**Kick-off: welding robot for the rental fleet**

A rental firm lends welding cells to fabricators for weeks at a time. It needs a six-axis industrial robot arm that puts up with new operators, frequent moves and rough programs. We expect to build 300 a year. The works cost should stay under €16,000 per arm, without the control cabinet.

What the arm must do:

- Carry 12 kg at 1,980 mm reach, from the base axis to the wrist centre.
- Hold tool moments of 22 N m about the forearm's roll and the wrist's bend, and 10 N m about the tool's roll.
- Turn through a full circle at the base.
- Reach 100°/s on the three main axes and 190°/s on the wrist axes.
- Repeat within ±0.1 mm.
- Bring a torch cable up to 45 mm thick to the tool, with nothing hanging beside the forearm to snag.
- Put its forearm, at zero roll, between frame rails 250 mm apart.

What it lives with:

- 0 to 45 °C, weld spatter and dust; IP54.
- Full-speed runs past the end of travel at base, shoulder or elbow. Only cheap pieces may need changing afterwards.
- Six months unpowered in store, after which it must still know its pose.
- Depot fitters, who change motors and cables without parting the main links, and lift the arm whole with a 250 kg hoist.

What it connects to:

- The firm's steel pallets, measured from the base axis with x forward. M12 threads are at (116, ±125), (144, ±95), (−98, ±131) and (−128, ±124) mm. Holes for 10 mm dowels are at (160, −78) and (−112, 110) mm.
- The existing cabinet: 200 V drives, 6.2 kW in all, with one power lead and one encoder lead, both ending in size 16B heavy-duty hoods.

Layout, materials, processes and suppliers are open.

# The design

I start with the arm stretched out level, because that pose sizes the shoulder. The payload gives 12 × 9.81 × 1.88 m plus the 22 N m tool moment, about 243 N m. I allow 33 kg for the lower arm, 24 for the elbow, 15 for the forearm and 6 for the wrist. At their distances from the shoulder these add about 690 N m. The shoulder must therefore hold about 930 N m. The same sum at the elbow gives about 340 N m. Gravity puts no torque on the base axis, but it swings about 147 kg m².

**Where the weight goes**

One option is to put the elbow motor at the shoulder and drive the elbow through a rod. That takes 5.9 kg off a 0.85 m lever and saves 49 N m. A 1,078 N m reducer already holds 930 N m, so the rod and its exposed joints buy nothing. I put each main motor at its own joint and use no balancer.

Base and turret are ductile iron, since their weight doesn't load the shoulder. The links beyond the shoulder are A356 aluminium. Every 10 kg added at the elbow would cost J2 about 83 N m, and iron weighs over two and a half times as much as aluminium. At 300 a year and this cost aim, sand castings with milled seats suit these shapes, and die-casting tools would not pay. The castings need draft, cores with openings to hold them, and 2.5 mm of stock on machined faces. Most plates are laser-cut, and most round pieces are turned.

**Play at two metres**

An ordinary planetary gearhead with 3 arcminutes of play would let the tool move 1.8 mm at full stretch. I therefore buy cycloidal reducers for J1 to J3 and strain wave units for the wrist axes.

- **J1:** The middle must stay open for 14 cables, so the 2 kW motor stands 100 mm off the axis. It drives a hollow reducer through 23 and 77 teeth, 123 to 1 in all. The spur stage comes first, so its 0.16 mm of tooth play shrinks to 0.16 / 77 / 36.75 × 2,076 = 0.12 mm at the tool. The motor gives 6.4 × 123 = 787 N m before losses, and I count on 620 continuously. The 1,860 N m peak brings the arm to 145°/s in about 0.2 s.
- **J2:** A 3 kW motor gives 9.55 × 161 = 1,538 N m, so the reducer's 1,078 N m is the limit. Its brake holds 24 × 161 = 3,860 N m.
- **J3:** A 1.5 kW motor on 121 to 1 gives about 580 N m. The reducer allows 412, against the 340 needed.

Twelve M12 bolts hold the lower arm to J2. A 5 mm steel disc lies under their heads, so that full preload doesn't crush the aluminium.

**A 50 mm hole through the wrist**

A torch cable slung outside would snag, so it runs through the middle. J4 and J6 share one size of large-bore strain wave unit, which also helps the cost. Liners inside leave 50 mm clear for the 45 mm cable. The forearm's weight and load put about 240 N m on J4's own bearing. A second bearing, 109 mm further forward, shares it.

The wrist sits in a fork. J5's flat reducer is solid, so J6's drive can't pass through it and comes in from the other beam, by belt and bevel gears. Both motors lie across the forearm above the torch way, 50 mm above its axis. A 60 mm motor flange would reach down to 20 mm and use up the whole 6 mm floor beneath it. The 40 mm, 150 W size fits, and one type serves both axes.

- **J4:** 400 W and 90 to 1 give 114 N m at the motor's rating. The unit is rated at 43, against 22 needed.
- **J5:** 83 to 1 gives 40 N m. The unit is rated at 25. The tool takes 22 and the wrist's own weight about 2, so this is the tightest axis.
- **J6:** 110 to 1 gives 53 N m. The drive is held to 20, against 10 needed.

**Running out of travel**

A fixed stop can't allow a full turn. An 18 mm dog meeting a 25 mm pin at 154 mm radius uses up about 16°. My J1 pin therefore swings: the dog tips it over, and it meets the end of its slot 2° beyond either limit. A full-speed run carries about ½ × 147 × 2.53² = 470 J. The pin is soft S355, so it bends instead of breaking, at an estimated 30 kN, and is then replaced. J2 and J3 run into polyurethane buffers on steel lugs. The wrist axes have no hard stops; only the controller guards them.

**Cables and memory**

The harness coils in the base and rises through a fixed tube, 1.15 m between grips, so J1 twists it by about 160° per metre. At J2 and J3 it stands in free loops, dressed at 90 mm radius, which is 3.6 times its 25 mm sleeve. At J4 the wrist leads roll in two U's of 45 mm radius inside the elbow's drum. They part at two M23 plugs on a hatch cover, so a worn wrist lead doesn't mean pulling the whole harness. Grommets are split, so the cables go in with their plugs on.

Two lithium cells feed the encoders through diodes, and one can be changed while the other holds the count. Six encoders at 0.05 mA draw 0.3 mA, so one 2.6 Ah cell lasts 2,600 / 0.3 = 8,700 hours, about a year.

**Putting it together**

The J1 reducer is bolted under the turret, and both are lowered onto the base and bolted from below. Lower arm, elbow and their motors follow. Forearm, neck and J4 reducer are joined on the bench and slid into the drum as one unit. The wrist, its belts and the side covers come next, and the base's connectors and cells last. J1 to J3 motors unscrew from outside; the others sit under covers. Two jobs are slow: the J1 reducer can't come out with the arm on its pallet, and the neck can't come off until the J4 unit has been drawn out.

**Check against the brief**

- Payload 12 kg: met by the static sums above; to be tested at speed.
- Reach 1,980 mm: met. 100 + 853 + √(1,005² + 215²) = 1,981 mm. A lower arm of 850 mm would miss it by 2 mm, and the 3 mm more cost J2 under 2 N m.
- Tool moments: met at J4 with 43 N m and at J6 with 20. J5 is to be tested: 25 less 2 for the wrist's own weight leaves 1 N m to spare, and bending the torch cable may take that. If the cable's measured moment is higher, J5 needs a larger reducer.
- Full turn: met, ±180°.
- Speeds: met on the motors' limits. The slowest main axis does 115°/s and the slowest wrist axis 215°/s.
- Repeatability ±0.1 mm: to be tested. J1's spur play alone takes ±0.06 mm when the tool arrives from both sides. The reducers' lost motion comes on top and has to be added up from their makers' figures.
- Torch cable of 45 mm: it passes. The bores leave 50 mm clear, but the roof between the forearm's beams is only 20 mm above their axis, so the cable must lie 2.5 mm low there. That way is open below, where the cable stands out about 7 mm under the beams and could snag. It needs a guard, which isn't in the model yet. How it bends at both ends of J5's travel is to be tested.
- Rails 250 mm apart: met. The forearm is 2 × (84 + 0.85 + 21) = 212 mm wide.
- IP54, and 0 to 45 °C: to be tested. The range lets me use nitrile for seals and gaskets. Spatter resistance isn't shown: the free loops lie open to it, so their sleeve's material has to be chosen for that.
- Overruns: missed at J2; J1 and J3 are to be tested. After a full-speed J2 hit, the buffer and its lug's seat need inspecting. That seat is in the lower arm, which is no cheap piece. The lug's dowel must therefore be thicker and longer, so that the aluminium round it doesn't yield; its size has to be worked out from the hit's peak force.
- Six months in store: met, about 12 on one fresh cell.
- Motors changed without parting links: met, with the arm slung, since each brake comes away with its motor. Left free, it could drop on the fitter, so the depots' manual has the tool taken off first and the forearm hung from the depot's hoist. In a sling 0.4 m beyond the elbow it pulls at most 340 / 0.4 = 850 N, about 87 kg. Cable changes: to be tried on the first arm.
- Hoist of 250 kg: met, 198 kg on one M12 lifting eye, which DIN 580 rates at 340 kg for a straight lift.
- Pallet and cabinet plugs: met, with eight 14 mm holes, two dowel holes and two 16B housings.
- Supply of 6.2 kW: to be tested. The motors' ratings add up to 7.2 kW, so they can't all run at full power together. When the first arm meets your cabinet, I set the drives to share 6.2 kW, which may slow moves that load every axis at once. At the speeds you ask for, the rated torques take (620 + 1,078 + 412) × 1.75 + (43 + 25 + 20) × 3.32 = 4.0 kW before losses. Peak torque on J1 to J3 together would take (1,860 + 2,695 + 1,029) × 1.75 = 9.8 kW, so the drives' torque limits must be worked out before release.
- Cost of €16,000: not costed; that needs quotes for the castings and bought units. Sand castings, laser-cut plates and the shared wrist motors and reducers serve it.

The free loops worry me most. The bundle's stiffness is a guess, and the two loops can brush each other in some poses, so they go into the first flexing test. They also need a guide between them, still to be drawn.

The J2 lug's thicker dowel isn't in the model below yet, and it holds up the release.

design.py (build123d, millimetres) builds the pieces and their assembly, and ends with product, the parts list, where each made piece names the folder of its shop programs. Its other words: bodies: what moves as one, the first standing still; joins: how the copies of a body hold; joints: a tree, each at 0 in the pose drawn; holds_by: the pair that keeps a setting, or hand, or load; stops: copies that meet at the end of a range; couples: gears, screws, belts and cables; followers: pushed along until they touch; cables: drawn only; order: each copy with the way it comes from, and how far; show: about six seconds of the product at work; stands: false if it is held, hung or bolted down; mounted: what a wall, door or bench holds; pushed: stays until it is moved on; yearly: how many are made in a year; spec: the ratings, loads, sizes and flows of such a product; drives: what moves each axis; tools: tool points with their payload; tolerances: datums, sizes and fits that matter, by piece. Part 1 of 6:

FILE: design.py
"""Six-axis hollow-wrist robot arm: 12 kg, 1,980 mm reach.

Each link has a frame of its own: x along the link, y across (the near side is -y), z up. Round pieces lie about
their own z, which counts like the link's coordinate along their axis.
"""

import itertools
import math
from functools import cache
from typing import NamedTuple

from build123d import *


# ------------------------------------------------------------------------------------------------ axes
J2_X, J2_Z = 100, 400  # the shoulder, ahead of J1 and above the floor
ARM_LENGTH = 853  # J2 to J3
J4_RISE = 215  # J3 up to the forearm's axis
FOREARM_LENGTH = 1005  # J3 to the wrist centre
FLANGE_X = 95  # wrist centre to the tool face
J2_POSE, J3_POSE = 28.5, -22.8  # from lower arm upright, forearm square to it; plus raises the tool
RANGES = {"J1": (-180, 180), "J2": (-125, 90), "J3": (-86, 202), "J4": (-170, 170), "J5": (-150, 116), "J6": (-360, 360)}

FLOOR = Location()
ARM = Location((J2_X, 0, J2_Z), (0, -90 - J2_POSE, 0))
ELBOW = ARM * Location((ARM_LENGTH, 0, 0), (0, 90 - J3_POSE, 0))
WRIST = ELBOW * Location((FOREARM_LENGTH, 0, J4_RISE))
UP, DOWN, FAR, NEAR, FRONT, REAR = (0, 0, 1), (0, 0, -1), (0, 1, 0), (0, -1, 0), (1, 0, 0), (-1, 0, 0)

# ------------------------------------------------------------------------------------------------ shop sizes
STOCK = 2.5  # on cast faces that are machined
DRAFT = 0.02  # on cast walls, from the parting: a little over one degree
LEAD_IN = 0.5
FIT, BIG_FIT, KEY_PLAY = 0.06, 0.1, 0.3  # off a spigot, and off a large one in a milled seat; over a key
PILOT_FIT = 0.02  # off the h7 pilot of a motor or a reducer, whose seat is H7
PITCH = {3: 0.5, 4: 0.7, 5: 0.8, 6: 1, 8: 1.25, 10: 1.5, 12: 1.75}
CLEARANCE = {3: 3.4, 4: 4.5, 5: 5.5, 6: 6.6, 8: 9, 10: 11, 12: 13.5}
HEAD = {3: 5.5, 4: 7, 5: 8.5, 6: 10, 8: 13, 10: 16, 12: 18}  # ISO 4762
SOCKET = {3: 2.5, 4: 3, 5: 4, 6: 5, 8: 6, 10: 8, 12: 10}
DOWEL = {3: 8, 4: 10, 6: 16, 8: 20, 10: 30, 12: 40}  # ISO 8734, with their lengths; each goes half into either piece
DOWEL_GRIP = 0.03  # the hole that a dowel is pressed into is reamed so much under size
DOWEL_LEAD = {3: 0.5, 4: 0.63, 6: 1.2, 8: 1.6, 10: 2, 12: 2.5}
DIAMOND_LAND, DIAMOND_FIT = 0.2, 0.03  # a pin beside a pilot has a diamond head: its two lands, as a share of its size, and what comes off it
PIN_POSITION, LONG_PIN_POSITION = 0.05, 0.1  # of its hole, which is reamed in the pilot's set-up, and on the two long links; the diamond head takes up 0.15
PLUG_M, PLUG_PITCH, PLUG_LENGTH, PASSAGE = 10, 1, 8, 6  # grease ports, DIN 906
CORD, CORD_GROOVE = 2.5, (3.4, 2)  # O-rings; their grooves, wide and deep
GASKET, GASKET_SQUEEZED = 1, 0.85
COLLAR_PLAY = 0.1  # over a liner's collar, so that the flange beside it seats
LOOM_D = 25  # a braided sleeve, drawn tight round the harness from the turret's clip to the elbow's
CLIP_WIDE, CLIP_T, CLIP_LINER, CLIP_SCREW, CLIP_M = 15, 1, 1.8, 21, 6  # rubber-lined steel P-clip that grips it
OVERRUN = 2  # degrees from the end of a range to its buffer
TICK = 2.1  # a milled zero mark


def spaced(count, start=0):
    return [start + 360 * k / count for k in range(count)]


def polar(radius, angle):
    return radius * math.cos(math.radians(angle)), radius * math.sin(math.radians(angle))


def facing(point, out):
    """The plane at a point that looks along out."""
    return Plane(point, x_dir=FAR if abs(out[0]) > 0.5 else FRONT, z_dir=out)


class Bolts(NamedTuple):
    """A bolt circle, or a dowel on one."""
    m: float
    pcd: float
    angles: list

    def on(self, centre):
        """Its points round z, y or x, whichever the centre's plane looks along."""
        return [tuple(centre.from_local_coords(polar(self.pcd / 2, a))) for a in self.angles]

    def at(self, z):
        return self.on(Plane.XY.offset(z))


class Cut(NamedTuple):
    """Like cuts along one direction. The pieces subtract them, and the machines' programs read them."""
    kind: str
    name: str
    points: list
    out: tuple
    d: float = 0
    depth: float = 0
    above: float = 0  # metal that stands over the mouth
    size: tuple = ()  # wide, high and corner radius, if it isn't round
    cored: float = 0  # the hole that is there before
    pitch: float = 0
    through: bool = False
    fit: str = ""


def drilled(name, points, out, d, depth, through=True):
    return Cut("drill", name, points, out, d, depth, through=through)


def cleared(name, points, out, m, depth):
    return drilled(name, points, out, CLEARANCE[m], depth)


def tapped(name, points, out, m, depth, through=False, pitch=0, above=0):
    return Cut("tap", name, points, out, m, depth, above, pitch=pitch or PITCH[m], through=through)


def reamed(name, points, out, d, through=0, tight=False):
    """A dowel's hole: blind, or through a wall that is so thick."""
    return Cut("ream", name, points, out, d - DOWEL_GRIP * tight, through or DOWEL[d] / 2 + 1.5, through=bool(through))


def doweled(pin, plane, out, through=0, tight=False):
    return reamed("dowel", pin.on(plane), out, pin.m, through, tight)


def grease_port(name, point, out, depth, through=True):
    """A passage with a thread for its plug at the mouth."""
    return [drilled(name + ", passage", [point], out, PASSAGE, depth, through), tapped(name, [point], out, PLUG_M, PLUG_LENGTH + 3, pitch=PLUG_PITCH)]


def pocket(name, points, out, d=0, depth=0, above=0, size=(), cored=0):
    return Cut("pocket", name, points, out, d, depth, above, size, cored)


def seat(name, point, out, d, depth, cored=0, fit=""):
    return Cut("seat", name, [point], out, d, depth, cored=cored, fit=fit)


def tick(point, out, wide=TICK, high=TICK, depth=1):
    return pocket("zero mark", [point], out, depth=depth, above=0.5, size=(wide, high, 1))


def dimple(point, out):
    return drilled("zero mark", [point], out, 2, 1, False)


def faced(name, point, out, wide, high):
    return Cut("face", name, [point], out, above=2 * STOCK, size=(wide, high, 0))


# ------------------------------------------------------------------------------------------------ motors
class Servo(NamedTuple):
    """A braked AC servo motor: flange face on z = 0, shaft up, plugs on +y."""
    label: str
    flange: float
    pilot: float
    bolts: Bolts
    plate: float
    lengths: tuple  # case, brake, encoder
    shaft: tuple  # diameter, length
    key: tuple  # wide, standing proud
    end_m: float
    plug: tuple  # wide, long, high, and how far behind the flange face
    grams: float
    ribbed: bool = False


# The three large motors are ordered with a short shaft, tapped at its end, and with a shaft seal
PILOT_HIGH, SHAFT_SHOULDER = 2.5, 4
J1_MOTOR = Servo("130 flange, 2 kW, 6.4 N m, brake 12 N m", 130, 110, Bolts(8, 145, spaced(4, 45)), 12, (110, 45, 30), (22, 50), (6, 2.5), 6, (36, 36, 24, 14), 9500)
J2_MOTOR = Servo("180 flange, 3 kW, 9.55 N m, brake 24 N m", 180, 114.3, Bolts(12, 200, spaced(4, 45)), 18, (120, 45, 22), (35, 45), (10, 3), 8, (74, 66, 41, 39), 17000, True)
J3_MOTOR = Servo("110 flange, 1.5 kW, 4.8 N m, brake 8 N m", 110, 95, Bolts(8, 130, spaced(4, 45)), 10, (105, 40, 18), (19, 40), (6, 2.5), 5, (56, 72, 41, 24), 5900)
J4_MOTOR = Servo("60 flange, 400 W, 1.27 N m, brake 1.5 N m", 60, 50, Bolts(5, 70, spaced(4, 45)), 6, (58, 28, 18), (14, 30), (5, 2), 0, (16, 18, 4, 26), 1500)
WRIST_MOTOR = Servo("40 flange, 150 W, 0.48 N m, flying leads, brake 0.6 N m", 40, 30, Bolts(4, 46, spaced(4, 45)), 4, (76, 32, 20), (8, 25), (3, 1.2), 0, (14, 16, 6, 12), 750)

# ------------------------------------------------------------------------------------------------ base and J1
BASE_FRONT, BASE_REAR, BASE_HALF = 172, -243, 150
FOOT_UNDER, FOOT_TOP, BASE_CEILING, BASE_TOP, BOX_TOP = 4, 22, 113, 135, 162
BOX_CLEAR = 133  # the box stands off the turning ring
BOX_WALL, BULKHEAD_X = 8, -180  # the foot and a bulkhead close the box
ENTRY_AT, ENTRY_D, ENTRY_ROLL = (-64, 78), 56, 14  # where the cables pass the bulkhead, and how their grommet is turned
EARTH_AT = (BULKHEAD_X - 8, 10, 120)  # on a boss in the box
NOSE_FOOT, NOSE_TOP = 168, 140  # the front wall
ANCHOR_D, ANCHOR_SEAT = 14, 26
ANCHORS = [(x, side * y) for side in (-1, 1) for x, y in ((116, 125), (144, 95), (-128, 124), (-98, 131))]
FOOT_PINS, FOOT_PIN_D = [(160, -78), (-112, 110)], 10  # for two dowels in the floor plate
WINDOW_Z, WINDOW = 88, (196, 104, 12)  # in the rear wall
PLATE, PLATE_T = (228, 132, 8), 5
PLATE_X = BASE_REAR - GASKET_SQUEEZED
PLATE_SCREWS = [(y, WINDOW_Z + z) for y in (-104, 12, 104) for z in (-59, 59)]
SOCKET_Y, SOCKET_SCREWS, SOCKET_CUT = (-76, -18), (32, 103), (35, 86, 3)  # heavy-duty housing, size 16B
HATCH_Y, HATCH, PANEL, PANEL_T, PANEL_SCREWS = 56, (66, 92, 4), (86, 106, 5), 3, (76, 96)
PANEL_X = PLATE_X - PLATE_T
CELL_D, CELL_LENGTH, CELL_Z = 14.5, 50, -19.5  # ER14505
CLAMP_T, CLAMP_WIDE, CLAMP_SCREWS, CLAMP_BEND, CLAMP_TAB = 1, 42, 43, 1, (10, 7)
CELL_PAD, CELL_PAD_T, CELL_PAD_SQUEEZED = (40, 24, 3), 3, 2
BOARD, BOARD_T, BOARD_Z, BOARD_SCREWS, STANDOFF = (58, 36, 2), 1.6, 25, (50, 28), (4.2, 8)
STOP_PIN_D, STOP_PIN_X, STOP_PIN_TOP, STOP_PIN_LEAN = 25, -154, 190, 12.5  # it stands in the dog's way, and leans to either side
STOP_PIN_PIVOT, STOP_PIN_DOWEL, STOP_PIN_CLEVIS, CLEVIS_SLOT = 44, 12, (56, 30, 14), 38  # in a cored clevis on the bulkhead
STOP_EDGE_Z, STOP_SLOT_WIDE, STOP_RELIEF = 130, STOP_PIN_D + 1, 112  # the end of a slot bears the pin; over it there is room to bend

J1_CASE_D, J1_SPIGOT_D, J1_CARRIER_D = 250, 200, 176
J1_CARRIER_Z, J1_CASE_Z, TURRET_Z = 132, 148, 205
J1_CASE_BOLTS = Bolts(8, 233, [a for a in spaced(16, 11.25) if not 120 < a < 160])  # none under the pinion
J1_CARRIER_BOLTS = Bolts(12, 133, spaced(9))
J1_CASE_PIN, J1_CARRIER_PIN, J1_DRAIN = Bolts(8, J1_CASE_BOLTS.pcd, (0,)), Bolts(8, J1_CARRIER_BOLTS.pcd, (180,)), Bolts(PASSAGE, J1_CARRIER_BOLTS.pcd, (100,))
TUBE_D, TUBE_BORE, TUBE_FLANGE, TUBE_TOP, TUBE_BOLTS = 60, 54, 90, 255, Bolts(5, 76, spaced(4, 45))
TUBE_Z = BASE_CEILING + 2  # the machined underside
SLEEVE_D, SLEEVE_BORE, SLEEVE_TOP, SLEEVE_BOLTS = 84, 63, 225, Bolts(5, 73, spaced(6))
MODULE, PINION_TEETH, GEAR_TEETH, BACKLASH = 2, 23, 77, 0.08
J1_MOTOR_ANGLE, J1_MOTOR_Z = 145, 280
GEAR_Z, PINION_Z = (222, 236), (220, 238, J1_MOTOR_Z - SHAFT_SHOULDER)  # teeth from, to; the hub's end
J1_MOTOR_XY = polar(MODULE * (PINION_TEETH + GEAR_TEETH) / 2, J1_MOTOR_ANGLE)
J1_MOTOR_FACE = Plane((*J1_MOTOR_XY, J1_MOTOR_Z), x_dir=(*polar(1, J1_MOTOR_ANGLE), 0), z_dir=DOWN)
J1_RATIO = 36.75
GEAR_ROOM_D, GEAR_ROOM_TOP, TUBE_SEAL = 168, 244, (60, 80, 8)
GRIP_D, GRIP_Z = 63, (257, 267)  # a split rubber plug in the turret grips every cable over the tube

# ------------------------------------------------------------------------------------------------ turret and J2
DECK_TOP, HUMP_TOP, TURRET_FRONT = 234, 252, 149
SHOULDER_R, SHOULDER_Y, SHOULDER_BACK, SKIRT_Y, J2_MOTOR_Y = 132, -66, 8, 57, 30
J2_CASE_D, J2_SPIGOT_D, J2_CARRIER_D, J2_RATIO = 244, 200, 172, 161
J2_SEAT_Y, J2_CARRIER_Y = -50, -115
J2_CASE_BOLTS = Bolts(10, 222, spaced(12, 15))
J2_OUTER_BOLTS = Bolts(12, 140, [a + step for a in spaced(3, 60) for step in (-16, 0, 16)])
J2_INNER_BOLTS = Bolts(12, 96, spaced(3, 60))
J2_CASE_PIN, J2_CARRIER_PIN = Bolts(8, J2_CASE_BOLTS.pcd, (0,)), Bolts(8, J2_OUTER_BOLTS.pcd, (120,))
J2_LOAD_DISC = (160, 5)  # steel, between the bolts' heads and the aluminium
DOG_Z, DOG_T, DOG_SCREWS, DOG_DOWELS, DOG_DOWEL, DOG_DOWEL_SUNK = 222, 12, 32, 62, 10, 2
WEB_SCREW = (-138.5, SHOULDER_Y + 9, 330)  # closes a thread on a boss at the web's corner
STOP_AT, STOP_Y, STOP_BLOCK, STOP_CROWN, STOP_SCREWS, STOP_SINK = (-55, 268), SHOULDER_Y - 1, (56, 24, 34), (32, 6), 30, 13
TURRET_CLIP = (-5, SHOULDER_BACK + 2, 492)
EYE_AT, EYE_M, EYE_SEAT = (J2_X, -16, 530), 12, 32  # for a DIN 580 eye, over the folded robot's centre of mass
ZERO_HOLE, ZERO_PIN = (144, 14), 8  # on the arm: a pin goes through the turret's lug into the stop lug when J2 is at zero
BUFFER, BUFFER_STUD, BUFFER_Y = (40, 30), (8, 12), -89
LUG_T, LUG_WIDE, LUG_SINK, LUG_SCREWS, LUG_PIN = 42, 42, 12, [(147, -2), (148, 52)], (146, 32)
LUG_REAR, LUG_FRONT = (158, 78), (146, -23)  # the rear buffer's seat; the radius and the angle of the front buffer's face
ANVIL, ANVIL_Y, ANVIL_ANGLE = (126, 166), -108, 90 + RANGES["J2"][0] + LUG_FRONT[1] - OVERRUN  # the gusset's end, which the whole face of the front buffer meets

# ------------------------------------------------------------------------------------------------ lower arm and J3
ARM_ROWS = [  # along, half width, outer face, inner face
    (0, 107, -199, -114), (120, 94, -210, -114), (230, 83, -215, -114), (340, 74, -211, -116),
    (460, 66, -203, -119), (590, 63, -198, -122), (730, 69, -197, -126), (ARM_LENGTH, 79, -197, -128)]
ARM_PARTING, ARM_WALL, ARM_EDGE = -142, 9, 24
ARM_J2_Y, ARM_J3_Y = -112, -126  # the machined faces
HUB_FLOOR, HUB_RECESS = -134, [(0, 0, 79), (88, 0, 47)]
CAP_FLOOR, CAP_RECESS = -186, [(790, 0, 36), (ARM_LENGTH, 0, 48)]
CAP_D, CAP_BORE = 46, 40
ARM_HOLLOW = (160, 230, 340, 460, 590, 680, 735)  # its stations
WAIST_FROM, WAIST_FLANK = 400, 12  # thicker flanks, which feed the ribs beside the groove
ARM_WINDOWS, ARM_WINDOW = {360: -119, 638: -125.5}, (66, 44, 20)  # cable ways and core prints, with their seats on the inner face
ARM_EARTH = (440, -116, 0)
HARNESS_PLATE, HARNESS_PLATE_T, HARNESS_SCREWS, HARNESS_GROMMET = (96, 58, 9), 3, (80, 36), (LOOM_D, 34, 40)
J3_CASE_D, J3_SPIGOT_D, J3_CARRIER_D, J3_RATIO = 159, 130, 118, 121
J3_FLANGE_Y, J3_CARRIER_Y, J3_MOTOR_Y = -106, -94, -60
J3_CASE_BOLTS, J3_CARRIER_BOLTS = Bolts(6, 145, spaced(16, 11.25)), Bolts(8, 78, spaced(12, 15))
J3_CASE_PIN, J3_CARRIER_PIN = Bolts(4, J3_CASE_BOLTS.pcd, (0,)), Bolts(6, 56, (0,))
J3_BOLT_Y, J3_LOAD_RING = -76, (94, 60, 4)  # steel, between the bolts' heads and the aluminium
J3_STOP, J3_PIN, J3_PIN_SINK = (110, 38), (30, 30), 5  # the stop pin's radius and angle on the elbow, its size, and how deep its screw's head lies
J3_PIN_SHANK, J3_BUFFER, J3_BUFFER_Y = (24, 34), (30, 30), -101
J3_LUG_T, J3_LUG_SEAT, J3_LUG_END, J3_LUG_SCREWS, J3_LUG_DOWEL = 40, 36, (156, 18), (107, 144), 126  # on the arm's inner face; its end, screws and dowel by their radii

# ------------------------------------------------------------------------------------------------ elbow, J4 and neck
ELBOW_SIDE, ELBOW_BOSS_Y, ELBOW_WALL = -83, -98, 11
ELBOW_INNER, INNER_WALL = -33, 8  # a second wall closes the bracket to a box
DRUM_REAR, DRUM_FRONT, DRUM_BORE, SHELF_TOP, ELBOW_FRONT = 176, 332, 149, 93, 291
SOLE_REAR, SOLE_FRONT = (38, -92), (ELBOW_FRONT, 49)
ELBOW_CLIP, ELBOW_CLIP_TURN = (10, 38, 95), 10  # turned on its screw, the clip lifts the loop off the J3 motor
BUSHING_AT, BUSHING_D, BUSHING_HOLE, BUSHING_BOLTS = (217, 102), 54, 30, Bolts(4, 42, (90, 270))
SIDE_PLATE = [(266, 128, 2), (299, 128, 2), (299, 137, 1), (331, 137, 2), (331, 171, 2), (266, 171, 2)]
SIDE_PLATE_T, SIDE_PLATE_SCREWS = 2, [(271, 134), (271, 166), (325, 143), (325, 166)]
SIGHT_AT, SIGHT = (284, 153), (24, 16, 6)  # behind the side plate, to look at the wrist leads' loop
WEDGE_Y, WEDGE_Z, WEDGE_WIDE, WEDGE_SLOPE, WEDGE_LONG, WEDGE_T = 32, 92, 34, 45, 53, 2
BLANK_AT, DRUM_BLANK = (74, -50), (198, -50, 295)  # threads for dress clips, closed by screws
LOOP_HATCH_X, LOOP_HATCH_Y, LOOP_HATCH = 243, 88, (98, 56, 10)  # in the drum's far side: the wrist's leads are dressed and changed through it
LOOP_COVER, LOOP_COVER_T, LOOP_COVER_SCREWS = (124, 82, 6), 3, [(u, v) for u in (-55, 0, 55) for v in (-35, 35)]
COUPLING_X, COUPLING_Y, COUPLING_PITCH = 205, LOOP_HATCH_Y + GASKET_SQUEEZED + LOOP_COVER_T, 30  # two M23 sockets in that cover part the forearm's harness from the arm's
COUPLING, COUPLING_HOLE, COUPLING_SCREWS = (28, 28, 3), 20, (22, 22)
BELT_PITCH, BELT_WIDE, BELT_BACK, BELT_LAND = 5, 9, 1.17, 0.57  # HTD 5M
GROOVE_WIDE, GROOVE_DEEP = 3.1, 2.16


class Stage(NamedTuple):
    """A belt stage: teeth of the wheel, of the motor's pulley and of the belt."""
    wheel: int
    pulley: int
    belt: int

    @property
    def radii(self):
        return [teeth * BELT_PITCH / math.tau for teeth in (self.wheel, self.pulley)]

    @property
    def centres(self):
        r1, r2 = self.radii
        free = self.belt * BELT_PITCH - math.pi * (r1 + r2)
        return (free + math.sqrt(free ** 2 - 8 * (r1 - r2) ** 2)) / 4


J4_STAGE, J5_STAGE, J6_STAGE = Stage(54, 30, 92), Stage(30, 18, 172), Stage(48, 18, 155)
J4_MOTOR_ANGLE, J4_BELT_X = -80, 157.5
J4_MOTOR_Y, J4_MOTOR_Z = polar(J4_STAGE.centres, J4_MOTOR_ANGLE)[0], J4_RISE + polar(J4_STAGE.centres, J4_MOTOR_ANGLE)[1]
J4_PLATE, J4_PLATE_T, J4_PLATE_SCREWS = (76, 100, 10), 6, (44, 80)
# J4 and J6 take the same large-bore strain wave unit, size 32 (teeth on 81); its faces count from its flange's seat
HOLLOW_CASE_D, HOLLOW_SPIGOT_D, HOLLOW_OUTPUT_D, HOLLOW_SLEEVE_D, HOLLOW_NOSE_D, HOLLOW_BORE = 113, 88, 76, 72, 60, 55
HOLLOW_NOSE, HOLLOW_SHOULDER, HOLLOW_REAR, HOLLOW_OUTPUT, HOLLOW_FRONT = -41.5, -29, -24, 14, 21
HOLLOW_CASE_BOLTS, HOLLOW_OUTPUT_BOLTS, HOLLOW_SLEEVE_BOLTS = Bolts(4, 103, spaced(8, 22.5)), Bolts(4, 67, spaced(12)), Bolts(3, 66, spaced(6))
HOLLOW_CASE_PIN, HOLLOW_OUTPUT_PIN = Bolts(4, HOLLOW_CASE_BOLTS.pcd, (45,)), Bolts(4, HOLLOW_OUTPUT_BOLTS.pcd, (195,))
J4_SEAT_X, J4_RATIO = 193, 50
J4_CASE_X, J4_OUTPUT_X, J4_SLEEVE_X = (J4_SEAT_X + x for x in (HOLLOW_FRONT, HOLLOW_OUTPUT, HOLLOW_SHOULDER))
J4_COVER = [(J4_MOTOR_Y - 31, J4_MOTOR_Z - 42, 14), (J4_MOTOR_Y + 31, J4_MOTOR_Z - 42, 14), (0, J4_RISE, 63), (-95, 118, -66)]
J4_COVER_X, J4_COVER_SCREWS = 140, [(J4_MOTOR_Y, 31.5), (70, 130), (50, 263), (-50, 263), (-52, 168)]
J4_JOINT_X, J4_SEAL_X = DRUM_REAR - GASKET_SQUEEZED, J4_COVER_X - 9
TORCH_BORE, LINER_D, LINER_COLLAR, LINER_SEAL = 50, 53, (58, 3), (53, 68, 8)  # a liner turns with each hollow output
INPUT_SEAL, INPUT_SEAL_X = (LINER_D, 72, 8), 143  # in the J4 pulley's hub: it runs on the liner, and keeps the unit's grease from the belt
TORCH_TUBE, TORCH_TUBE_SEAT = (55, 2), (55.2, 8)  # from the spool to the forearm; the wrist's leads lie outside it
DRUM_BEARING, DRUM_BEARING_X, DRUM_GRIP = (120, 150, 16), 299, 0.03  # 6824: shares the forearm's moment, and seals the drum; it goes on over the J4 unit
SPOOL_D, SPOOL_TUBE, SPOOL_X, SPOOL_BOLTS = 146, (HOLLOW_CASE_D, 103), (221, 323, 337), Bolts(5, 136, spaced(12, 15))
SPOOL_PIN, TRACK_GRIP, RING_GRIP = Bolts(4, SPOOL_BOLTS.pcd, (270,)), 0.05, 0.1  # the seal's track and the loop ring are pressed on, warm
LOOP_X, LOOP_RING_X, LOOP_RING_T = (197, 287), 292, 3  # the leads' fixed and turning lanes, between the drum's floor and a ring on the spool
SPOOL_WINDOW, TIE_ANGLE, TIE, TIE_HOLE = (60, 18, 5.5), 45, (2.5, 1), 3.5  # the leads go into the spool between two cable ties
NECK_REAR, NECK_FRONT, NECK_BORE = 333.5, 544.5, 60
NECK_SEAM = 0.5  # between the rims: the forearm's spigot bears where the screws are
NECK_BOLTS, NECK_PILOT, NECK_WEB_X = Bolts(6, 78, [90 + side * a for a in range(24, 161, 34) for side in (-1, 1)]), 100, 529
NECK_PILOT_X = NECK_FRONT - 3
NECK_PIN, LEAD_WAY_Z, LEAD_WAY_D = Bolts(6, NECK_BOLTS.pcd, (270,)), 39.5, 17  # the leads pass between the top screws

# ------------------------------------------------------------------------------------------------ forearm and wrist
FOREARM_REAR = NECK_FRONT + NECK_SEAM - FOREARM_LENGTH
FOREARM_SIDE = [(-432, -9, 17), (-345, 70, 100), (-205, -467, -450), (0, 0, 58), (-355, -14, 100), (-424, 36, 25)]
FORK_HUB_Y, FORK_HUB_R = 58, 50  # a boss round each bore, inside the J6 head's swing
FOREARM_HALF, FORK_HALF, FORK_ROOT, FOREARM_WALL, TORCH_ROOF = 84, 60, -222, 6, 20
TORCH_RAMP = (-435, -405)  # between these the torch bore runs out into the roof of its way
COVER_HIGH, COVER_EDGE, COVER_WALL, COVER_SEAT = 21, 12, 4, 5
COVER_SCREWS = [(-389, 75), (-219, 70.5), (-108, 61.5), (-31, 55.5), (53.5, -4), (-42, -42), (-157, -14.5), (-288, -19.5), (-423, -21.5)]
WRIST_MOTOR_Z, WRIST_PAD_Y, WRIST_BELT_Y, HUB_Y = 50, 70, 89.5, 66
WRIST_WINDOW, WRIST_WINDOW_X = (51, 42, 5.5), -1.5  # milled: a motor goes through it, with its plug behind
J5_MOTOR_X, J6_MOTOR_X = (-math.sqrt(stage.centres ** 2 - WRIST_MOTOR_Z ** 2) for stage in (J5_STAGE, J6_STAGE))
SIDE_FLOOR = FORK_HALF + FOREARM_WALL
LEAD_PLUG, LEAD_PLUG_EAR = (34, 10, 10), (8, 8.5, 2)  # a mated in-line pair; its ear's screw, along and aside, and its thickness
LEAD_PLUG_X, LEAD_PLUG_Z, FOREARM_EARTH = {5: -386, 6: -322}, {"power": 16, "encoder": -11}, (-256, SIDE_FLOOR + 2, 4)  # under the far cover
WRIST_PLATE, WRIST_PLATE_T, WRIST_PLATE_SCREWS = (76, 40, 8), 4, [(-31, -10), (-31, 10), (31, 0)]  # the front screw lies between the belt's runs
WRIST_HALF, WRIST_FRONT, WRIST_REAR, WRIST_SQUARE, WRIST_ROOM = 53, 60, -48, (106, 106, 16), 93
J5_CASE_D, J5_SPIGOT_D, J5_OUTPUT_D, J5_RATIO = 92, 74, 60, 50
J5_CASE_BOLTS, J5_OUTPUT_BOLTS = Bolts(4, 83, spaced(8, 22.5)), Bolts(5, 36, spaced(8, 22.5))
J5_CASE_PIN, J5_OUTPUT_PIN = Bolts(4, J5_CASE_BOLTS.pcd, (180,)), Bolts(4, 50, (180,))
J5_OUTPUT_Y, J5_CASE_END, J5_BOLT_Y, GEAR_ROOM_X = -51, 56, -40, 24
J5_PILOT = (20, 4)  # on the J5 output: its hole is bored in line with the trunnion's
PULLEY_Y, PULLEY_BORE, PULLEY_KEY, SHAFT_END_Y = (81, 95), 12, (4, 1.5), 92.5
WHEEL_FLANGE = (3.5, 1.5)  # on both sides of the wrist's belts: over the teeth, and thick
TRUNNION_PILOT, TRUNNION_D, TRUNNION_BOLTS = 68, 84, Bolts(3, 77, (0, 45, 135, 180, 225, 315))
SUPPORT, SUPPORT_GRIP, SUPPORT_Y, SUPPORT_BORE, SUPPORT_BOLTS = (50, 65, 7), 0.01, 65, 85, Bolts(3, 91, spaced(6, 30))  # 6810
PINION_BEARING, PINION_BEARING_Y = (15, 28, 7), (48, 74)  # 6902
PINION_SEAL, PINION_SEAL_Y = (18, 26, 6), 62  # between them, on the spacer: it keeps the gears' grease from the belt
WAVE_WASHER = (27.6, 23, 0.3, 1.4)  # outside, bore, sheet and working height: it loads the outer bearing, whose ring floats
SHIM, PINION_SHIM_D = 0.5, 21  # behind each bevel gear: picked from 0.2 to 0.8, to set the mesh
BEVEL_PINION, BEVEL_RING, BEVEL_FACE, BEVEL_ADDENDUM, BEVEL_DEDENDUM, BEVEL_BACKLASH = 32, 44, 8, 1.6, 2, 0.1
J6_PLATE_X, J6_PLATE, J6_RATIO, RING_WEB_X = 70, (110, 110, 20), 30, 36.5
J6_CASE_X, J6_OUTPUT_X, J6_SLEEVE_X = (J6_PLATE_X + x for x in (HOLLOW_FRONT, HOLLOW_OUTPUT, HOLLOW_SHOULDER))
J6_PLATE_SCREWS, J6_PLATE_PIN = [(y, z) for y in (-44, 44) for z in (-44, 44)], Bolts(4, 110, (303,))
FLANGE_D, FLANGE_SEAL, FLANGE_BOLTS = 80, (80, 92, 5), HOLLOW_OUTPUT_BOLTS._replace(angles=spaced(6, 30))
TOOL_BOLTS, TOOL_PIN = Bolts(4, 67, spaced(6)), Bolts(4, 67, (15,))


# ================================================================================================ drawing aids
def at_x(x):
    return Plane.YZ.offset(x)


def at_y(y):
    return Plane.XZ.offset(-y)


def at_z(z):
    return Plane.XY.offset(z)


def loop(circles, inset=0):
    """The face inside a string drawn counter-clockwise round circles (u, v, radius); a negative radius is a hollow."""
    rings = [(Vector(u, v), r - inset) for u, v, r in circles]
    pairs = list(zip(rings, rings[1:] + rings[:1]))
    normals = [math.atan2((b - a).Y, (b - a).X) - math.acos((r - s) / (b - a).length) for (a, r), (b, s) in pairs]
    point = lambda centre, radius, angle: centre + Vector(math.cos(angle), math.sin(angle)) * radius
    sides = []
    for k, ((a, r), (b, s)) in enumerate(pairs):
        sweep = (normals[k] - normals[k - 1]) % math.tau - (math.tau if r < 0 else 0)
        sides.append(Edge.make_three_point_arc(*(point(a, r, normals[k] - sweep * part) for part in (1, 0.5, 0))))
        sides.append(Edge.make_line(point(a, r, normals[k]), point(b, s, normals[k])))
    return Face(Wire(sides))


def outline(corners, inset=0):
    """The face inside corners (u, v, radius), counter-clockwise, moved in by inset."""
    circles = []
    for before, (u, v, radius), after in zip(corners[-1:] + corners, corners, corners[1:] + corners[:1]):
        a, b = (Vector(u, v) - Vector(before[:2])).normalized(), (Vector(after[:2]) - Vector(u, v)).normalized()
        turn = math.atan2(a.cross(b).Z, a.dot(b))
        radius = max(radius - inset, 1) if turn > 0 else min(-radius - inset, -1)
        centre = Vector(u, v) + Vector(-(a + b).Y, (a + b).X).normalized() * ((radius + inset) / math.cos(turn / 2))
        circles.append((centre.X, centre.Y, radius))
    return loop(circles)


def oblong(size, at=(0, 0)):
    wide, high, radius = size
    return [(at[0] + u * wide / 2, at[1] + v * high / 2, radius) for u, v in ((-1, -1), (1, -1), (1, 1), (-1, 1))]


def grid(pitches, at=(0, 0)):
    return [corner[:2] for corner in oblong((*pitches, 0), at)]


def both_sides(half):
    """Corners on -v, from the rear forward, and their mirror images."""
    return half + [(u, -v, radius) for u, v, radius in half[::-1]]


def disc(radius, at=(0, 0)):
    return Face(Wire.make_circle(radius, Plane((*at, 0))))


def slab(plane, *levels, mode=Mode.ADD):
    """Lofts straight through levels (station, face) on the planes at_x, at_y or at_z."""
    loft([plane(station) * face for station, face in levels], ruled=True, mode=mode)


def prism(plane, face, start, end, mode=Mode.ADD):
    extrude(plane(start) * face, amount=abs(end - start), dir=plane(end).origin - plane(start).origin, mode=mode)


def drawn(plane, corners, start, end, face=outline, mode=Mode.ADD):
    """A cast prism, which narrows away from the parting at station 0."""
    stations = sorted({start, end, min(max(start, 0), end)})
    widest, narrowest = min(map(abs, stations)), max(map(abs, stations))
    corners = [(u, v, max(radius, 1 + DRAFT * (narrowest - widest))) for u, v, radius in corners]
    slab(plane, *((station, face(corners, DRAFT * (abs(station) - widest))) for station in stations), mode=mode)


def drafted_ends(plane, start, end, reach=90):
    """Trims a casting to a length along x, with draft from a parting that is square to the plane."""
    rise = DRAFT * reach
    ends = [(start - rise, 0), (start, -reach), (end, -reach), (end + rise, 0), (end, reach), (start, reach)]
    prism(plane, Face(Wire.make_polygon(ends)), -400, 400, Mode.INTERSECT)


def section(profile):
    return Face(Wire.make_polygon([(r, 0, z) for r, z in profile]))


def spin(profile, place=Plane.XY, mode=Mode.ADD):
    """Revolves a profile (radius, z) about the z of place."""
    revolve(place * section(profile), axis=Axis(place.origin, place.z_dir), mode=mode)


def broken(profile, size=LEAD_IN):
    """The profile, counter-clockwise, with a chamfer on each square outside corner."""
    points = []
    for before, corner, after in zip(profile[-1:] + profile, profile, profile[1:] + profile[:1]):
        a, b = Vector(corner) - Vector(before), Vector(after) - Vector(corner)
        if corner[0] > 0 and a.normalized().cross(b.normalized()).Z > 0.99 and min(a.length, b.length) > 2.5 * size:
            points += [tuple(Vector(corner) + way.normalized() * size)[:2] for way in (-a, b)]
        else:
            points.append(corner)
    return points


def band(bore, outside, start, end):
    return [(bore / 2, start), (outside / 2, start), (outside / 2, end), (bore / 2, end)]


def cutters(cut):
    """What one of the cuts takes away, with its mouth at the origin."""
    plug = lambda d, low, high: Solid.make_cylinder(d / 2, high - low, Plane((0, 0, low)))
    r, over = cut.d / 2, cut.above + 0.5
    if cut.kind == "face":
        return Solid.make_box(*cut.size[:2], cut.above, Plane((-cut.size[0] / 2, -cut.size[1] / 2, 0)))
    if cut.kind == "spigot":  # a ring faced off round a spigot
        return Solid.revolve(section([(cut.cored / 2, 0), (r, 0), (r, over), (cut.cored / 2 - LEAD_IN - 0.5, over), (cut.cored / 2, cut.above - LEAD_IN)]), 360, Axis.Z)
    if cut.kind == "seat":
        return Solid.revolve(section([(0, -cut.depth), (r, -cut.depth), (r, -LEAD_IN), (r + LEAD_IN + 0.2, 0.2), (0, 0.2)]), 360, Axis.Z)
    if cut.kind == "back":  # faced from behind, through a bore
        return plug(cut.d, -cut.depth - 2 * STOCK, -cut.depth)
    if cut.kind == "tap" and not cut.through:
        core, floor = r - cut.pitch / 2, -cut.depth - 3 * cut.pitch
        return Solid.revolve(section([(0, floor), (core, floor), (core, -cut.depth), (r, -cut.depth), (r, over), (0, over)]), 360, Axis.Z)
    if cut.size:
        return Solid.extrude(at_z(-cut.depth) * outline(oblong(cut.size)), (0, 0, cut.depth + over))
    return plug(cut.d, -cut.depth - 0.5 * cut.through, over)


def machine(cuts):
    for cut in cuts:
        add([facing(point, cut.out) * cutters(cut) for point in cut.points], mode=Mode.SUBTRACT)


def threads(cuts):
    """The tapped holes among the cuts, as the shop lists them."""
    return [{"male": False, "d": cut.d, "pitch": cut.pitch, "from": point, "to": Vector(point) - Vector(cut.out) * cut.depth}
            for cut in cuts if cut.kind == "tap" for point in cut.points]


def turned(profile, cuts=()):
    with BuildPart() as piece:
        spin(profile)
        machine(cuts)
    return piece.part


def cast_and_machined(outer, room, cuts):
    with BuildPart() as piece:
        add(outer)
        add(room, mode=Mode.SUBTRACT)
        machine(cuts)
    return piece.part


def plate(face, thickness, openings=(), cuts=()):
    with BuildPart() as piece:
        extrude(face, amount=thickness, dir=UP)
        for opening in openings:
            extrude(opening, amount=thickness, dir=UP, mode=Mode.SUBTRACT)
        machine(cuts)
    return piece.part


def holes(points, m):
    return [disc(CLEARANCE[m] / 2, point) for point in points]


def on_x(x, points):
    return [(x, y, z) for y, z in points]


def on_y(y, points):
    return [(x, y, z) for x, z in points]


def on_z(z, points):
    return [(x, y, z) for x, y in points]


def j2_face(y):
    return facing((J2_X, y, J2_Z), FAR)


def hub_face(y, x=0):
    return facing((x, y, 0), FAR)


def j4_face(x):
    return facing((x, 0, J4_RISE), FRONT)


# ================================================================================================ base
# J1's stop lets it make its full turn: the dog tips a pin over, which meets the end of its slot 2 degrees past either limit.
# A run into it at full speed and reach, 470 J, bends the pin over that end by 16 mm at about 30 kN; the pin is then changed.
CLEVIS_FRONT = STOP_PIN_X + DOWEL[STOP_PIN_DOWEL] / 2 + 1
STOP_SLOT = 2 * (STOP_PIN_D / 2 / polar(1, STOP_PIN_LEAN)[0] + (STOP_EDGE_Z - STOP_PIN_PIVOT) * math.tan(math.radians(STOP_PIN_LEAN))) + FIT


def stop_slot(name, z, out, long, depth):
    return pocket(name, [(STOP_PIN_X, 0, z)], out, depth=depth, size=(STOP_SLOT_WIDE, long, STOP_PIN_D / 2 + 0.1))


@cache
def base_outer():
    foot = both_sides([(BASE_REAR - 5, -137, 6), (-150, -BASE_HALF, 200), (119, -BASE_HALF, 8), (BASE_FRONT, -90, 8)])
    skirt_low = both_sides([(-128, -67, 8), (-60, -149, 5), (80, -149, 5), (91, -124, 12), (140, -56, 12), (NOSE_FOOT, -31, 5)])
    skirt_top = both_sides([(-124, -64, 8), (-56, -125, 5), (80, -125, 4), (86, -113, 8), (127, -52, 8), (NOSE_TOP, -33, 4)])
    box_low = both_sides([(BASE_REAR - 4.6, -136, 6), (-172, -145, 4), (-100, -59, 4)])
    box_top = both_sides([(BASE_REAR - 2, -117, 6), (-167, -122, 4), (-100, -54, 4)])
    front_pad = [(88, -148, 4), (118, -148, 7), (BASE_FRONT - 2, -89, 7), (BASE_FRONT - 2, -64, 4), (152, -64, 4), (88, -128, 4)]
    rear_pad = [(-152, -146, 4), (-62, -148, 4), (-106, -100, 4), (-122, -100, 4)]
    with BuildPart() as base:
        slab(at_z, (FOOT_TOP, outline(box_low)), (BOX_TOP, outline(box_top)))
        slab(at_z, (BASE_TOP - 2, disc(BOX_CLEAR)), (BOX_TOP + 1, disc(BOX_CLEAR + 1)), mode=Mode.SUBTRACT)
        slab(at_z, (FOOT_TOP, outline(skirt_low)), (BASE_TOP - 2, outline(skirt_top)))
        slab(at_z, (FOOT_UNDER, outline(foot)), (FOOT_TOP, outline(foot, 0.4)))
        for pad in (front_pad, rear_pad):
            for corners in (pad, [(x, -y, r) for x, y, r in pad[::-1]]):
                slab(at_z, (-STOCK, outline(corners, 0.3)), (FOOT_UNDER, outline(corners)))
        slab(at_z, (BASE_TOP - 2, disc(102)), (BASE_TOP + STOCK, disc(100)))
    return base.part


@cache
def base_room():
    low = both_sides([(-140, -32, 12), (-54, -137, 20), (66, -137, 20), (153, -21, 20)])
    top = both_sides([(-140, -28, 12), (-50, -115, 20), (68, -115, 20), (129, -23, 20)])
    box_low = both_sides([(BASE_REAR + 15, -123, 10), (BULKHEAD_X, -129, 8)])
    box_top = both_sides([(BASE_REAR + 15, -107, 10), (BULKHEAD_X, -110, 8)])
    porch_low = both_sides([(BULKHEAD_X + BOX_WALL, -126, 6), (-104, -52, 10)])
    porch_top = both_sides([(BULKHEAD_X + BOX_WALL, -110, 6), (-104, -48, 10)])
    with BuildPart() as room:
        slab(at_z, (FOOT_TOP, outline(box_low)), (BOX_TOP - 12, outline(box_top)))
        prism(at_x, disc(7, EARTH_AT[1:]), EARTH_AT[0] - STOCK, BULKHEAD_X + 1, Mode.SUBTRACT)
        prism(at_x, disc(ENTRY_D / 2 - STOCK, ENTRY_AT), BULKHEAD_X - 1, BULKHEAD_X + BOX_WALL + 1)
        slab(at_z, (-STOCK, outline(porch_low)), (BASE_CEILING, outline(porch_top)))
        slab(at_z, (-STOCK, outline(low)), (BASE_CEILING, outline(top)))
        prism(at_x, outline(oblong(STOP_PIN_CLEVIS, (0, STOP_PIN_PIVOT))), BULKHEAD_X + 1, CLEVIS_FRONT, Mode.SUBTRACT)
        prism(at_z, outline(oblong((STOP_SLOT_WIDE, CLEVIS_SLOT, STOP_PIN_D / 2), (STOP_PIN_X, 0)), STOCK), FOOT_TOP, BASE_CEILING - 1)
        prism(at_z, disc(TUBE_D / 2 - STOCK), BASE_CEILING - 1, BASE_TOP + STOCK)
        prism(at_x, outline(oblong(WINDOW, (0, WINDOW_Z))), BASE_REAR - 6, BASE_REAR + 20)
    return room.part


TUBE_RING_ROOM = CORD + 0.5
J1_DRAIN_XY = polar(J1_DRAIN.pcd / 2, *J1_DRAIN.angles)
J1_DRAIN_AT = (J1_DRAIN_XY[0], 125, (TUBE_Z + J1_CARRIER_Z) / 2)  # under the reducer, so that new grease drives the old through it

BASE_CUTS = [
    faced("foot pads", (-35, 0, 0), DOWN, 440, 310),
    pocket("face for the tube and the carrier bolts", [(0, 0, TUBE_Z)], DOWN, 160, above=3, cored=TUBE_D - 6),
    pocket("top face", [(0, 0, BASE_TOP)], UP, 210, above=STOCK, cored=TUBE_D - 6),
    seat("J1 carrier seat", (0, 0, BASE_TOP), UP, J1_CARRIER_D, BASE_TOP - J1_CARRIER_Z, TUBE_D - 6, "H7"),
    seat("tube bore", (0, 0, TUBE_Z), DOWN, TUBE_D, J1_CARRIER_Z - TUBE_Z + 1, TUBE_D - 6),
    pocket("room for the tube's O-ring", [(0, 0, TUBE_Z)], DOWN, TUBE_D + 2 * CORD_GROOVE[1], TUBE_RING_ROOM, cored=TUBE_D - 6),
    stop_slot("room for the stop pin to bend", BOX_TOP, UP, STOP_RELIEF, BOX_TOP - STOP_EDGE_Z),
    stop_slot("stop pin's slot", STOP_EDGE_Z, UP, STOP_SLOT, STOP_EDGE_Z - BASE_CEILING + STOCK),
    stop_slot("stop pin's clevis", STOP_PIN_PIVOT - STOP_PIN_CLEVIS[1] / 2, DOWN, CLEVIS_SLOT, STOP_PIN_CLEVIS[1] + STOCK),
    reamed("stop pin's pivot", [(BULKHEAD_X, 0, STOP_PIN_PIVOT)], REAR, STOP_PIN_DOWEL, CLEVIS_FRONT - BULKHEAD_X, tight=True),
    cleared("carrier bolts", J1_CARRIER_BOLTS.at(J1_CARRIER_Z), UP, 12, J1_CARRIER_Z - TUBE_Z),
    doweled(J1_CARRIER_PIN, at_z(J1_CARRIER_Z), UP, tight=True),
    drilled("grease way", J1_DRAIN.at(J1_CARRIER_Z), UP, PASSAGE, J1_CARRIER_Z - J1_DRAIN_AT[2], False),
    pocket("drain face", [J1_DRAIN_AT], FAR, 16, above=4.5),
    *grease_port("J1 grease drain", J1_DRAIN_AT, FAR, J1_DRAIN_AT[1] - J1_DRAIN_XY[1] + PASSAGE, False),
    tapped("tube screws", TUBE_BOLTS.at(TUBE_Z), DOWN, 5, 10),
    drilled("anchor holes", on_z(0, ANCHORS), DOWN, ANCHOR_D, FOOT_TOP),
    Cut("spot", "anchor seats", on_z(FOOT_TOP - 1.5, ANCHORS), UP, ANCHOR_SEAT, above=1.5),
    reamed("floor dowels", on_z(0, FOOT_PINS), DOWN, FOOT_PIN_D),
    faced("rear face", (BASE_REAR, 0, 84), REAR, 290, 180),
    pocket("cable entry", [(BULKHEAD_X, *ENTRY_AT)], REAR, ENTRY_D, BOX_WALL + 1, cored=ENTRY_D - 6),
    pocket("bare face for the earth", [EARTH_AT], REAR, 16, above=STOCK),
    tapped("earth screw", [EARTH_AT], REAR, 5, 9),
    tapped("plate screws", on_x(BASE_REAR, PLATE_SCREWS), REAR, 5, 10)]
POINTER_LEAN = math.degrees(math.atan2(NOSE_FOOT - NOSE_TOP, BASE_TOP - 2 - FOOT_TOP))
POINTER_FACE = Plane((NOSE_FOOT - 98 * math.tan(math.radians(POINTER_LEAN)), 0, FOOT_TOP + 98), x_dir=FAR, z_dir=(math.cos(math.radians(POINTER_LEAN)), 0, math.sin(math.radians(POINTER_LEAN))))
POINTER_PIN = Bolts(3, 16, (90,))
BASE_JIG = [tapped("pointer screw", [tuple(POINTER_FACE.origin)], tuple(POINTER_FACE.z_dir), 5, 8), doweled(POINTER_PIN, POINTER_FACE, tuple(POINTER_FACE.z_dir), tight=True)._replace(name="pointer dowel", depth=DOWEL[3])]


def make_base():
    return cast_and_machined(base_outer(), base_room(), BASE_CUTS + BASE_JIG)


# The rear plates lie on XY, with x across the robot and y up.
PLATE_FIXING = [(y, z - WINDOW_Z) for y, z in PLATE_SCREWS]
SOCKET_FIXING = [point for y in SOCKET_Y for point in grid(SOCKET_SCREWS, (y, 0))]
PLATE_FACE = outline(oblong(PLATE))
PLATE_OPENINGS = [*holes(PLATE_FIXING, 5), *(outline(oblong(SOCKET_CUT, (y, 0))) for y in SOCKET_Y), outline(oblong(HATCH, (HATCH_Y, 0)))]
PLATE_CUTS = [tapped("sockets and panel", on_z(PLATE_T, SOCKET_FIXING + grid(PANEL_SCREWS, (HATCH_Y, 0))), UP, 4, PLATE_T, True)]
PLATE_GASKET_OPENINGS = [*holes(PLATE_FIXING, 5), outline(oblong((WINDOW[0] + 4, WINDOW[1] + 4, 4)))]
PANEL_FACE = outline(oblong(PANEL))
CLAMP_FIXING = [(0, CELL_Z + side * CLAMP_SCREWS / 2) for side in (-1, 1)]
BOARD_FIXING = grid(BOARD_SCREWS, (0, BOARD_Z))
PANEL_OPENINGS = holes(grid(PANEL_SCREWS), 4)
PANEL_GASKET_OPENINGS = [*PANEL_OPENINGS, outline(oblong(HATCH))]
PANEL_CUTS = [tapped("clamp screws", on_z(PANEL_T, CLAMP_FIXING), UP, 3, PANEL_T, True), drilled("standoffs", on_z(PANEL_T, BOARD_FIXING), UP, STANDOFF[0], PANEL_T)]


def make_connector_plate():
    return plate(PLATE_FACE, PLATE_T, PLATE_OPENINGS, PLATE_CUTS)


def make_plate_gasket():
    return plate(PLATE_FACE, GASKET, PLATE_GASKET_OPENINGS)


def make_battery_panel():
    return plate(PANEL_FACE, PANEL_T, PANEL_OPENINGS, PANEL_CUTS)


def make_panel_gasket():
    return plate(PANEL_FACE, GASKET, PANEL_GASKET_OPENINGS)


def make_cell_pad():
    return plate(outline(oblong(CELL_PAD)), CELL_PAD_T)


CLAMP_FOOT, CLAMP_END, CLAMP_SIDE, CLAMP_TOP = CLAMP_SCREWS / 2 + 4, CELL_LENGTH / 2 + 0.4, CELL_D + 0.4, CELL_D + CELL_PAD_SQUEEZED


def make_battery_clamp():
    """A hat of strip that presses the foam pad on both cells, with a tab down past each of their ends."""
    t, inner, outer, side, top = CLAMP_T, CLAMP_BEND, CLAMP_BEND + CLAMP_T, CLAMP_SIDE, CLAMP_TOP
    hat = [(0, top, 0), (side, top, inner), (side, 0, outer), (CLAMP_FOOT, 0, 0), (CLAMP_FOOT, t, 0), (side + t, t, inner), (side + t, top + t, outer), (0, top + t, 0)]
    tab = [(0, top, 0), (CLAMP_END, top, inner), (CLAMP_END, top - CLAMP_TAB[1], 0), (CLAMP_END + t, top - CLAMP_TAB[1], 0), (CLAMP_END + t, top + t, outer), (0, top + t, 0)]
    with BuildPart() as clamp:
        for plane, corners, wide, twin in ((Plane.YZ, hat, CLAMP_WIDE, Plane.YZ.rotated((0, 0, 180))), (Plane.XZ, tab, CLAMP_TAB[0], Plane.XZ.rotated((0, 0, 180)))):
            with BuildSketch(plane, twin):
                Polygon(*(corner[:2] for corner in corners), align=None)
                for radius in (inner, outer):
                    fillet([v for v in vertices() if any(r == radius and math.dist((v.X, v.Y), (a, b)) < 0.01 for a, b, r in corners)], radius)
            extrude(amount=wide / 2, both=True)
        machine([cleared("screws", [(0, y - CELL_Z, t) for _, y in CLAMP_FIXING], UP, 3, t)])
    return clamp.part


def make_battery_board():
    return plate(outline(oblong(BOARD)), BOARD_T, [disc(1.6, point) for point in grid(BOARD_SCREWS)])


POINTER = [(-7, -7, 3), (7, -7, 3), (7, 16, 2), (13, 16, 2), (13, 28, 2), (-13, 28, 2), (-13, 16, 2), (-7, 16, 2)]
POINTER_T, POINTER_TICK = 1.5, (0.3, 10)
POINTER_OPENINGS = [*holes([(0, 0)], 5), disc(POINTER_PIN.m / 2 + 0.05, (0, POINTER_PIN.pcd / 2))]


def engraved(blank, y, z):
    """With a laser's tick on its centre line, about y."""
    with BuildPart() as piece:
        add(blank)
        with Locations((0, y, z)):
            Box(*POINTER_TICK, 0.6, mode=Mode.SUBTRACT)
    return piece.part


def make_zero_pointer():
    return engraved(plate(outline(POINTER), POINTER_T, POINTER_OPENINGS), POINTER[4][1] - POINTER_TICK[1] / 2, POINTER_T)


def sunk(name, points, m, through, sink, out=UP):
    """Clearance holes with counterbores."""
    return [pocket(name + ", counterbores", points, out, HEAD[m] + 1, sink), cleared(name, points, out, m, through)]


STOP_PIN_ENDS, STOP_PIN_NOSE = (-STOP_PIN_DOWEL - 1, STOP_PIN_TOP - STOP_PIN_PIVOT), 4  # from its pivot
STOP_PIN_PROFILE = [(0, STOP_PIN_ENDS[0]), (STOP_PIN_D / 2 - 1, STOP_PIN_ENDS[0]), (STOP_PIN_D / 2, STOP_PIN_ENDS[0] + 1),
                    (STOP_PIN_D / 2, STOP_PIN_ENDS[1] - STOP_PIN_NOSE), (STOP_PIN_D / 2 - STOP_PIN_NOSE, STOP_PIN_ENDS[1]), (0, STOP_PIN_ENDS[1])]
STOP_PIN_JIG = [drilled("pivot", [(STOP_PIN_D / 2, 0, 0)], FRONT, STOP_PIN_DOWEL + 0.2, STOP_PIN_D)]


def make_stop_pin():
    return turned(STOP_PIN_PROFILE, STOP_PIN_JIG)


TUBE_FOOT = TUBE_Z - 6
TUBE_PROFILE = broken([(TUBE_BORE / 2 + 2, TUBE_FOOT), (TUBE_FLANGE / 2, TUBE_FOOT), (TUBE_FLANGE / 2, TUBE_Z), ((TUBE_D - FIT) / 2, TUBE_Z), ((TUBE_D - FIT) / 2, TUBE_TOP - 3),
                       (TUBE_D / 2 - 1, TUBE_TOP), (TUBE_BORE / 2 + 1, TUBE_TOP), (TUBE_BORE / 2, TUBE_TOP - 2), (TUBE_BORE / 2, TUBE_FOOT + 3)])
TUBE_CUTS = [cleared("screws", TUBE_BOLTS.at(TUBE_FOOT), DOWN, 5, 6)]


def make_cable_tube():
    return turned(TUBE_PROFILE, TUBE_CUTS)


# ================================================================================================ J1 gears
# The flanks of both spur wheels are ground after hardening, and the bevel gears are lapped as a pair
def spur(teeth):
    """An involute wheel of 20 degrees with a tooth on +x."""
    pitch = MODULE * teeth / 2
    base, root, tip = pitch * math.cos(math.radians(20)), pitch - 1.25 * MODULE, pitch + MODULE
    involute = lambda r: math.degrees(math.tan(a := math.acos(min(base / r, 1))) - a)
    half = lambda r: 90 / teeth - math.degrees(BACKLASH / 2 / pitch) + involute(pitch) - involute(r)
    low = max(base, root + 0.6)
    radii = [low + (tip - low) * k / 4 for k in range(5)]
    foot = half(low) + math.degrees(0.35 / root)
    sides = []
    for angle in spaced(teeth):
        rise = [polar(root, angle - foot), *(polar(r, angle - half(r)) for r in radii)]
        fall = [*(polar(r, angle + half(r)) for r in radii[::-1]), polar(root, angle + foot)]
        sides += [Edge.make_spline([Vector(p) for p in rise]), Edge.make_line(rise[-1], fall[0]), Edge.make_spline([Vector(p) for p in fall]),
                  Edge.make_line(fall[-1], polar(root, angle + 360 / teeth - foot))]
    return Face(Wire(sides))


def tooth_gaps(teeth, start, end):
    with BuildPart() as gaps:
        prism(at_z, disc(MODULE * (teeth / 2 + 2)), start - 0.5, end + 0.5)
        prism(at_z, spur(teeth), start - 1, end + 1, Mode.SUBTRACT)
    return gaps.part


def keyway(bore, key, start, end):
    """A DIN 6885 keyway towards +x."""
    reach = bore / 2 + key[1] + KEY_PLAY
    with Locations((reach / 2, 0, (start + end) / 2)):
        Box(reach, key[0], abs(end - start), mode=Mode.SUBTRACT)


GEAR_R = MODULE * (GEAR_TEETH / 2 + 1) - 0.02
GEAR_WEB = GEAR_Z[1] - 4
GEAR_PROFILE = [(SLEEVE_D / 2 + LEAD_IN, GEAR_Z[0]), (GEAR_R, GEAR_Z[0]), (GEAR_R, GEAR_Z[1]), (48, GEAR_Z[1]), (44, GEAR_WEB), (SLEEVE_BORE / 2, GEAR_WEB),
                (SLEEVE_BORE / 2, SLEEVE_TOP), (SLEEVE_D / 2, SLEEVE_TOP), (SLEEVE_D / 2, GEAR_Z[0] + LEAD_IN)]
GEAR_CUTS = [cleared("screws", SLEEVE_BOLTS.at(GEAR_WEB), UP, 5, GEAR_WEB - SLEEVE_TOP)]


def make_centre_gear():
    with BuildPart() as gear:
        spin(GEAR_PROFILE)
        add(tooth_gaps(GEAR_TEETH, *GEAR_Z), mode=Mode.SUBTRACT)
        machine(GEAR_CUTS)
    return gear.part


PINION_R, PINION_HUB, PINION_BORE = MODULE * (PINION_TEETH / 2 + 1) - 0.02, 36, J1_MOTOR.shaft[0]
PINION_WASHER_Z = J1_MOTOR_Z - J1_MOTOR.shaft[1] - 0.5
PINION_PROFILE = [(14, PINION_Z[0]), (PINION_R, PINION_Z[0]), (PINION_R, PINION_Z[1]), (PINION_HUB / 2, PINION_Z[1]), (PINION_HUB / 2, PINION_Z[2] - LEAD_IN), (PINION_HUB / 2 - LEAD_IN, PINION_Z[2]),
                  (PINION_BORE / 2 + LEAD_IN, PINION_Z[2]), (PINION_BORE / 2, PINION_Z[2] - LEAD_IN), (PINION_BORE / 2, PINION_WASHER_Z), (14, PINION_WASHER_Z)]


def make_j1_pinion():
    with BuildPart() as pinion:
        spin(PINION_PROFILE)
        add(tooth_gaps(PINION_TEETH, *PINION_Z[:2]), mode=Mode.SUBTRACT)
        keyway(PINION_BORE, J1_MOTOR.key, PINION_Z[0], PINION_Z[2])
    return pinion.part


# ================================================================================================ turret
def chamfered_square(side, reach):
    """A motor's flange: a square with its corners cut off at reach from the middle."""
    half = side / 2
    cut = reach * math.sqrt(2) - half
    return [(*tuple(Vector(half, v).rotate(Axis.Z, turn))[:2], 4) for turn in spaced(4) for v in (-cut, cut)]


def about_j2(radius, angle):
    return tuple(Vector(J2_X, J2_Z) + Vector(polar(radius, angle)))[:2]


TURRET_WEB, STOP_LEDGE = 18, STOP_AT[1] - STOP_BLOCK[1] / 2
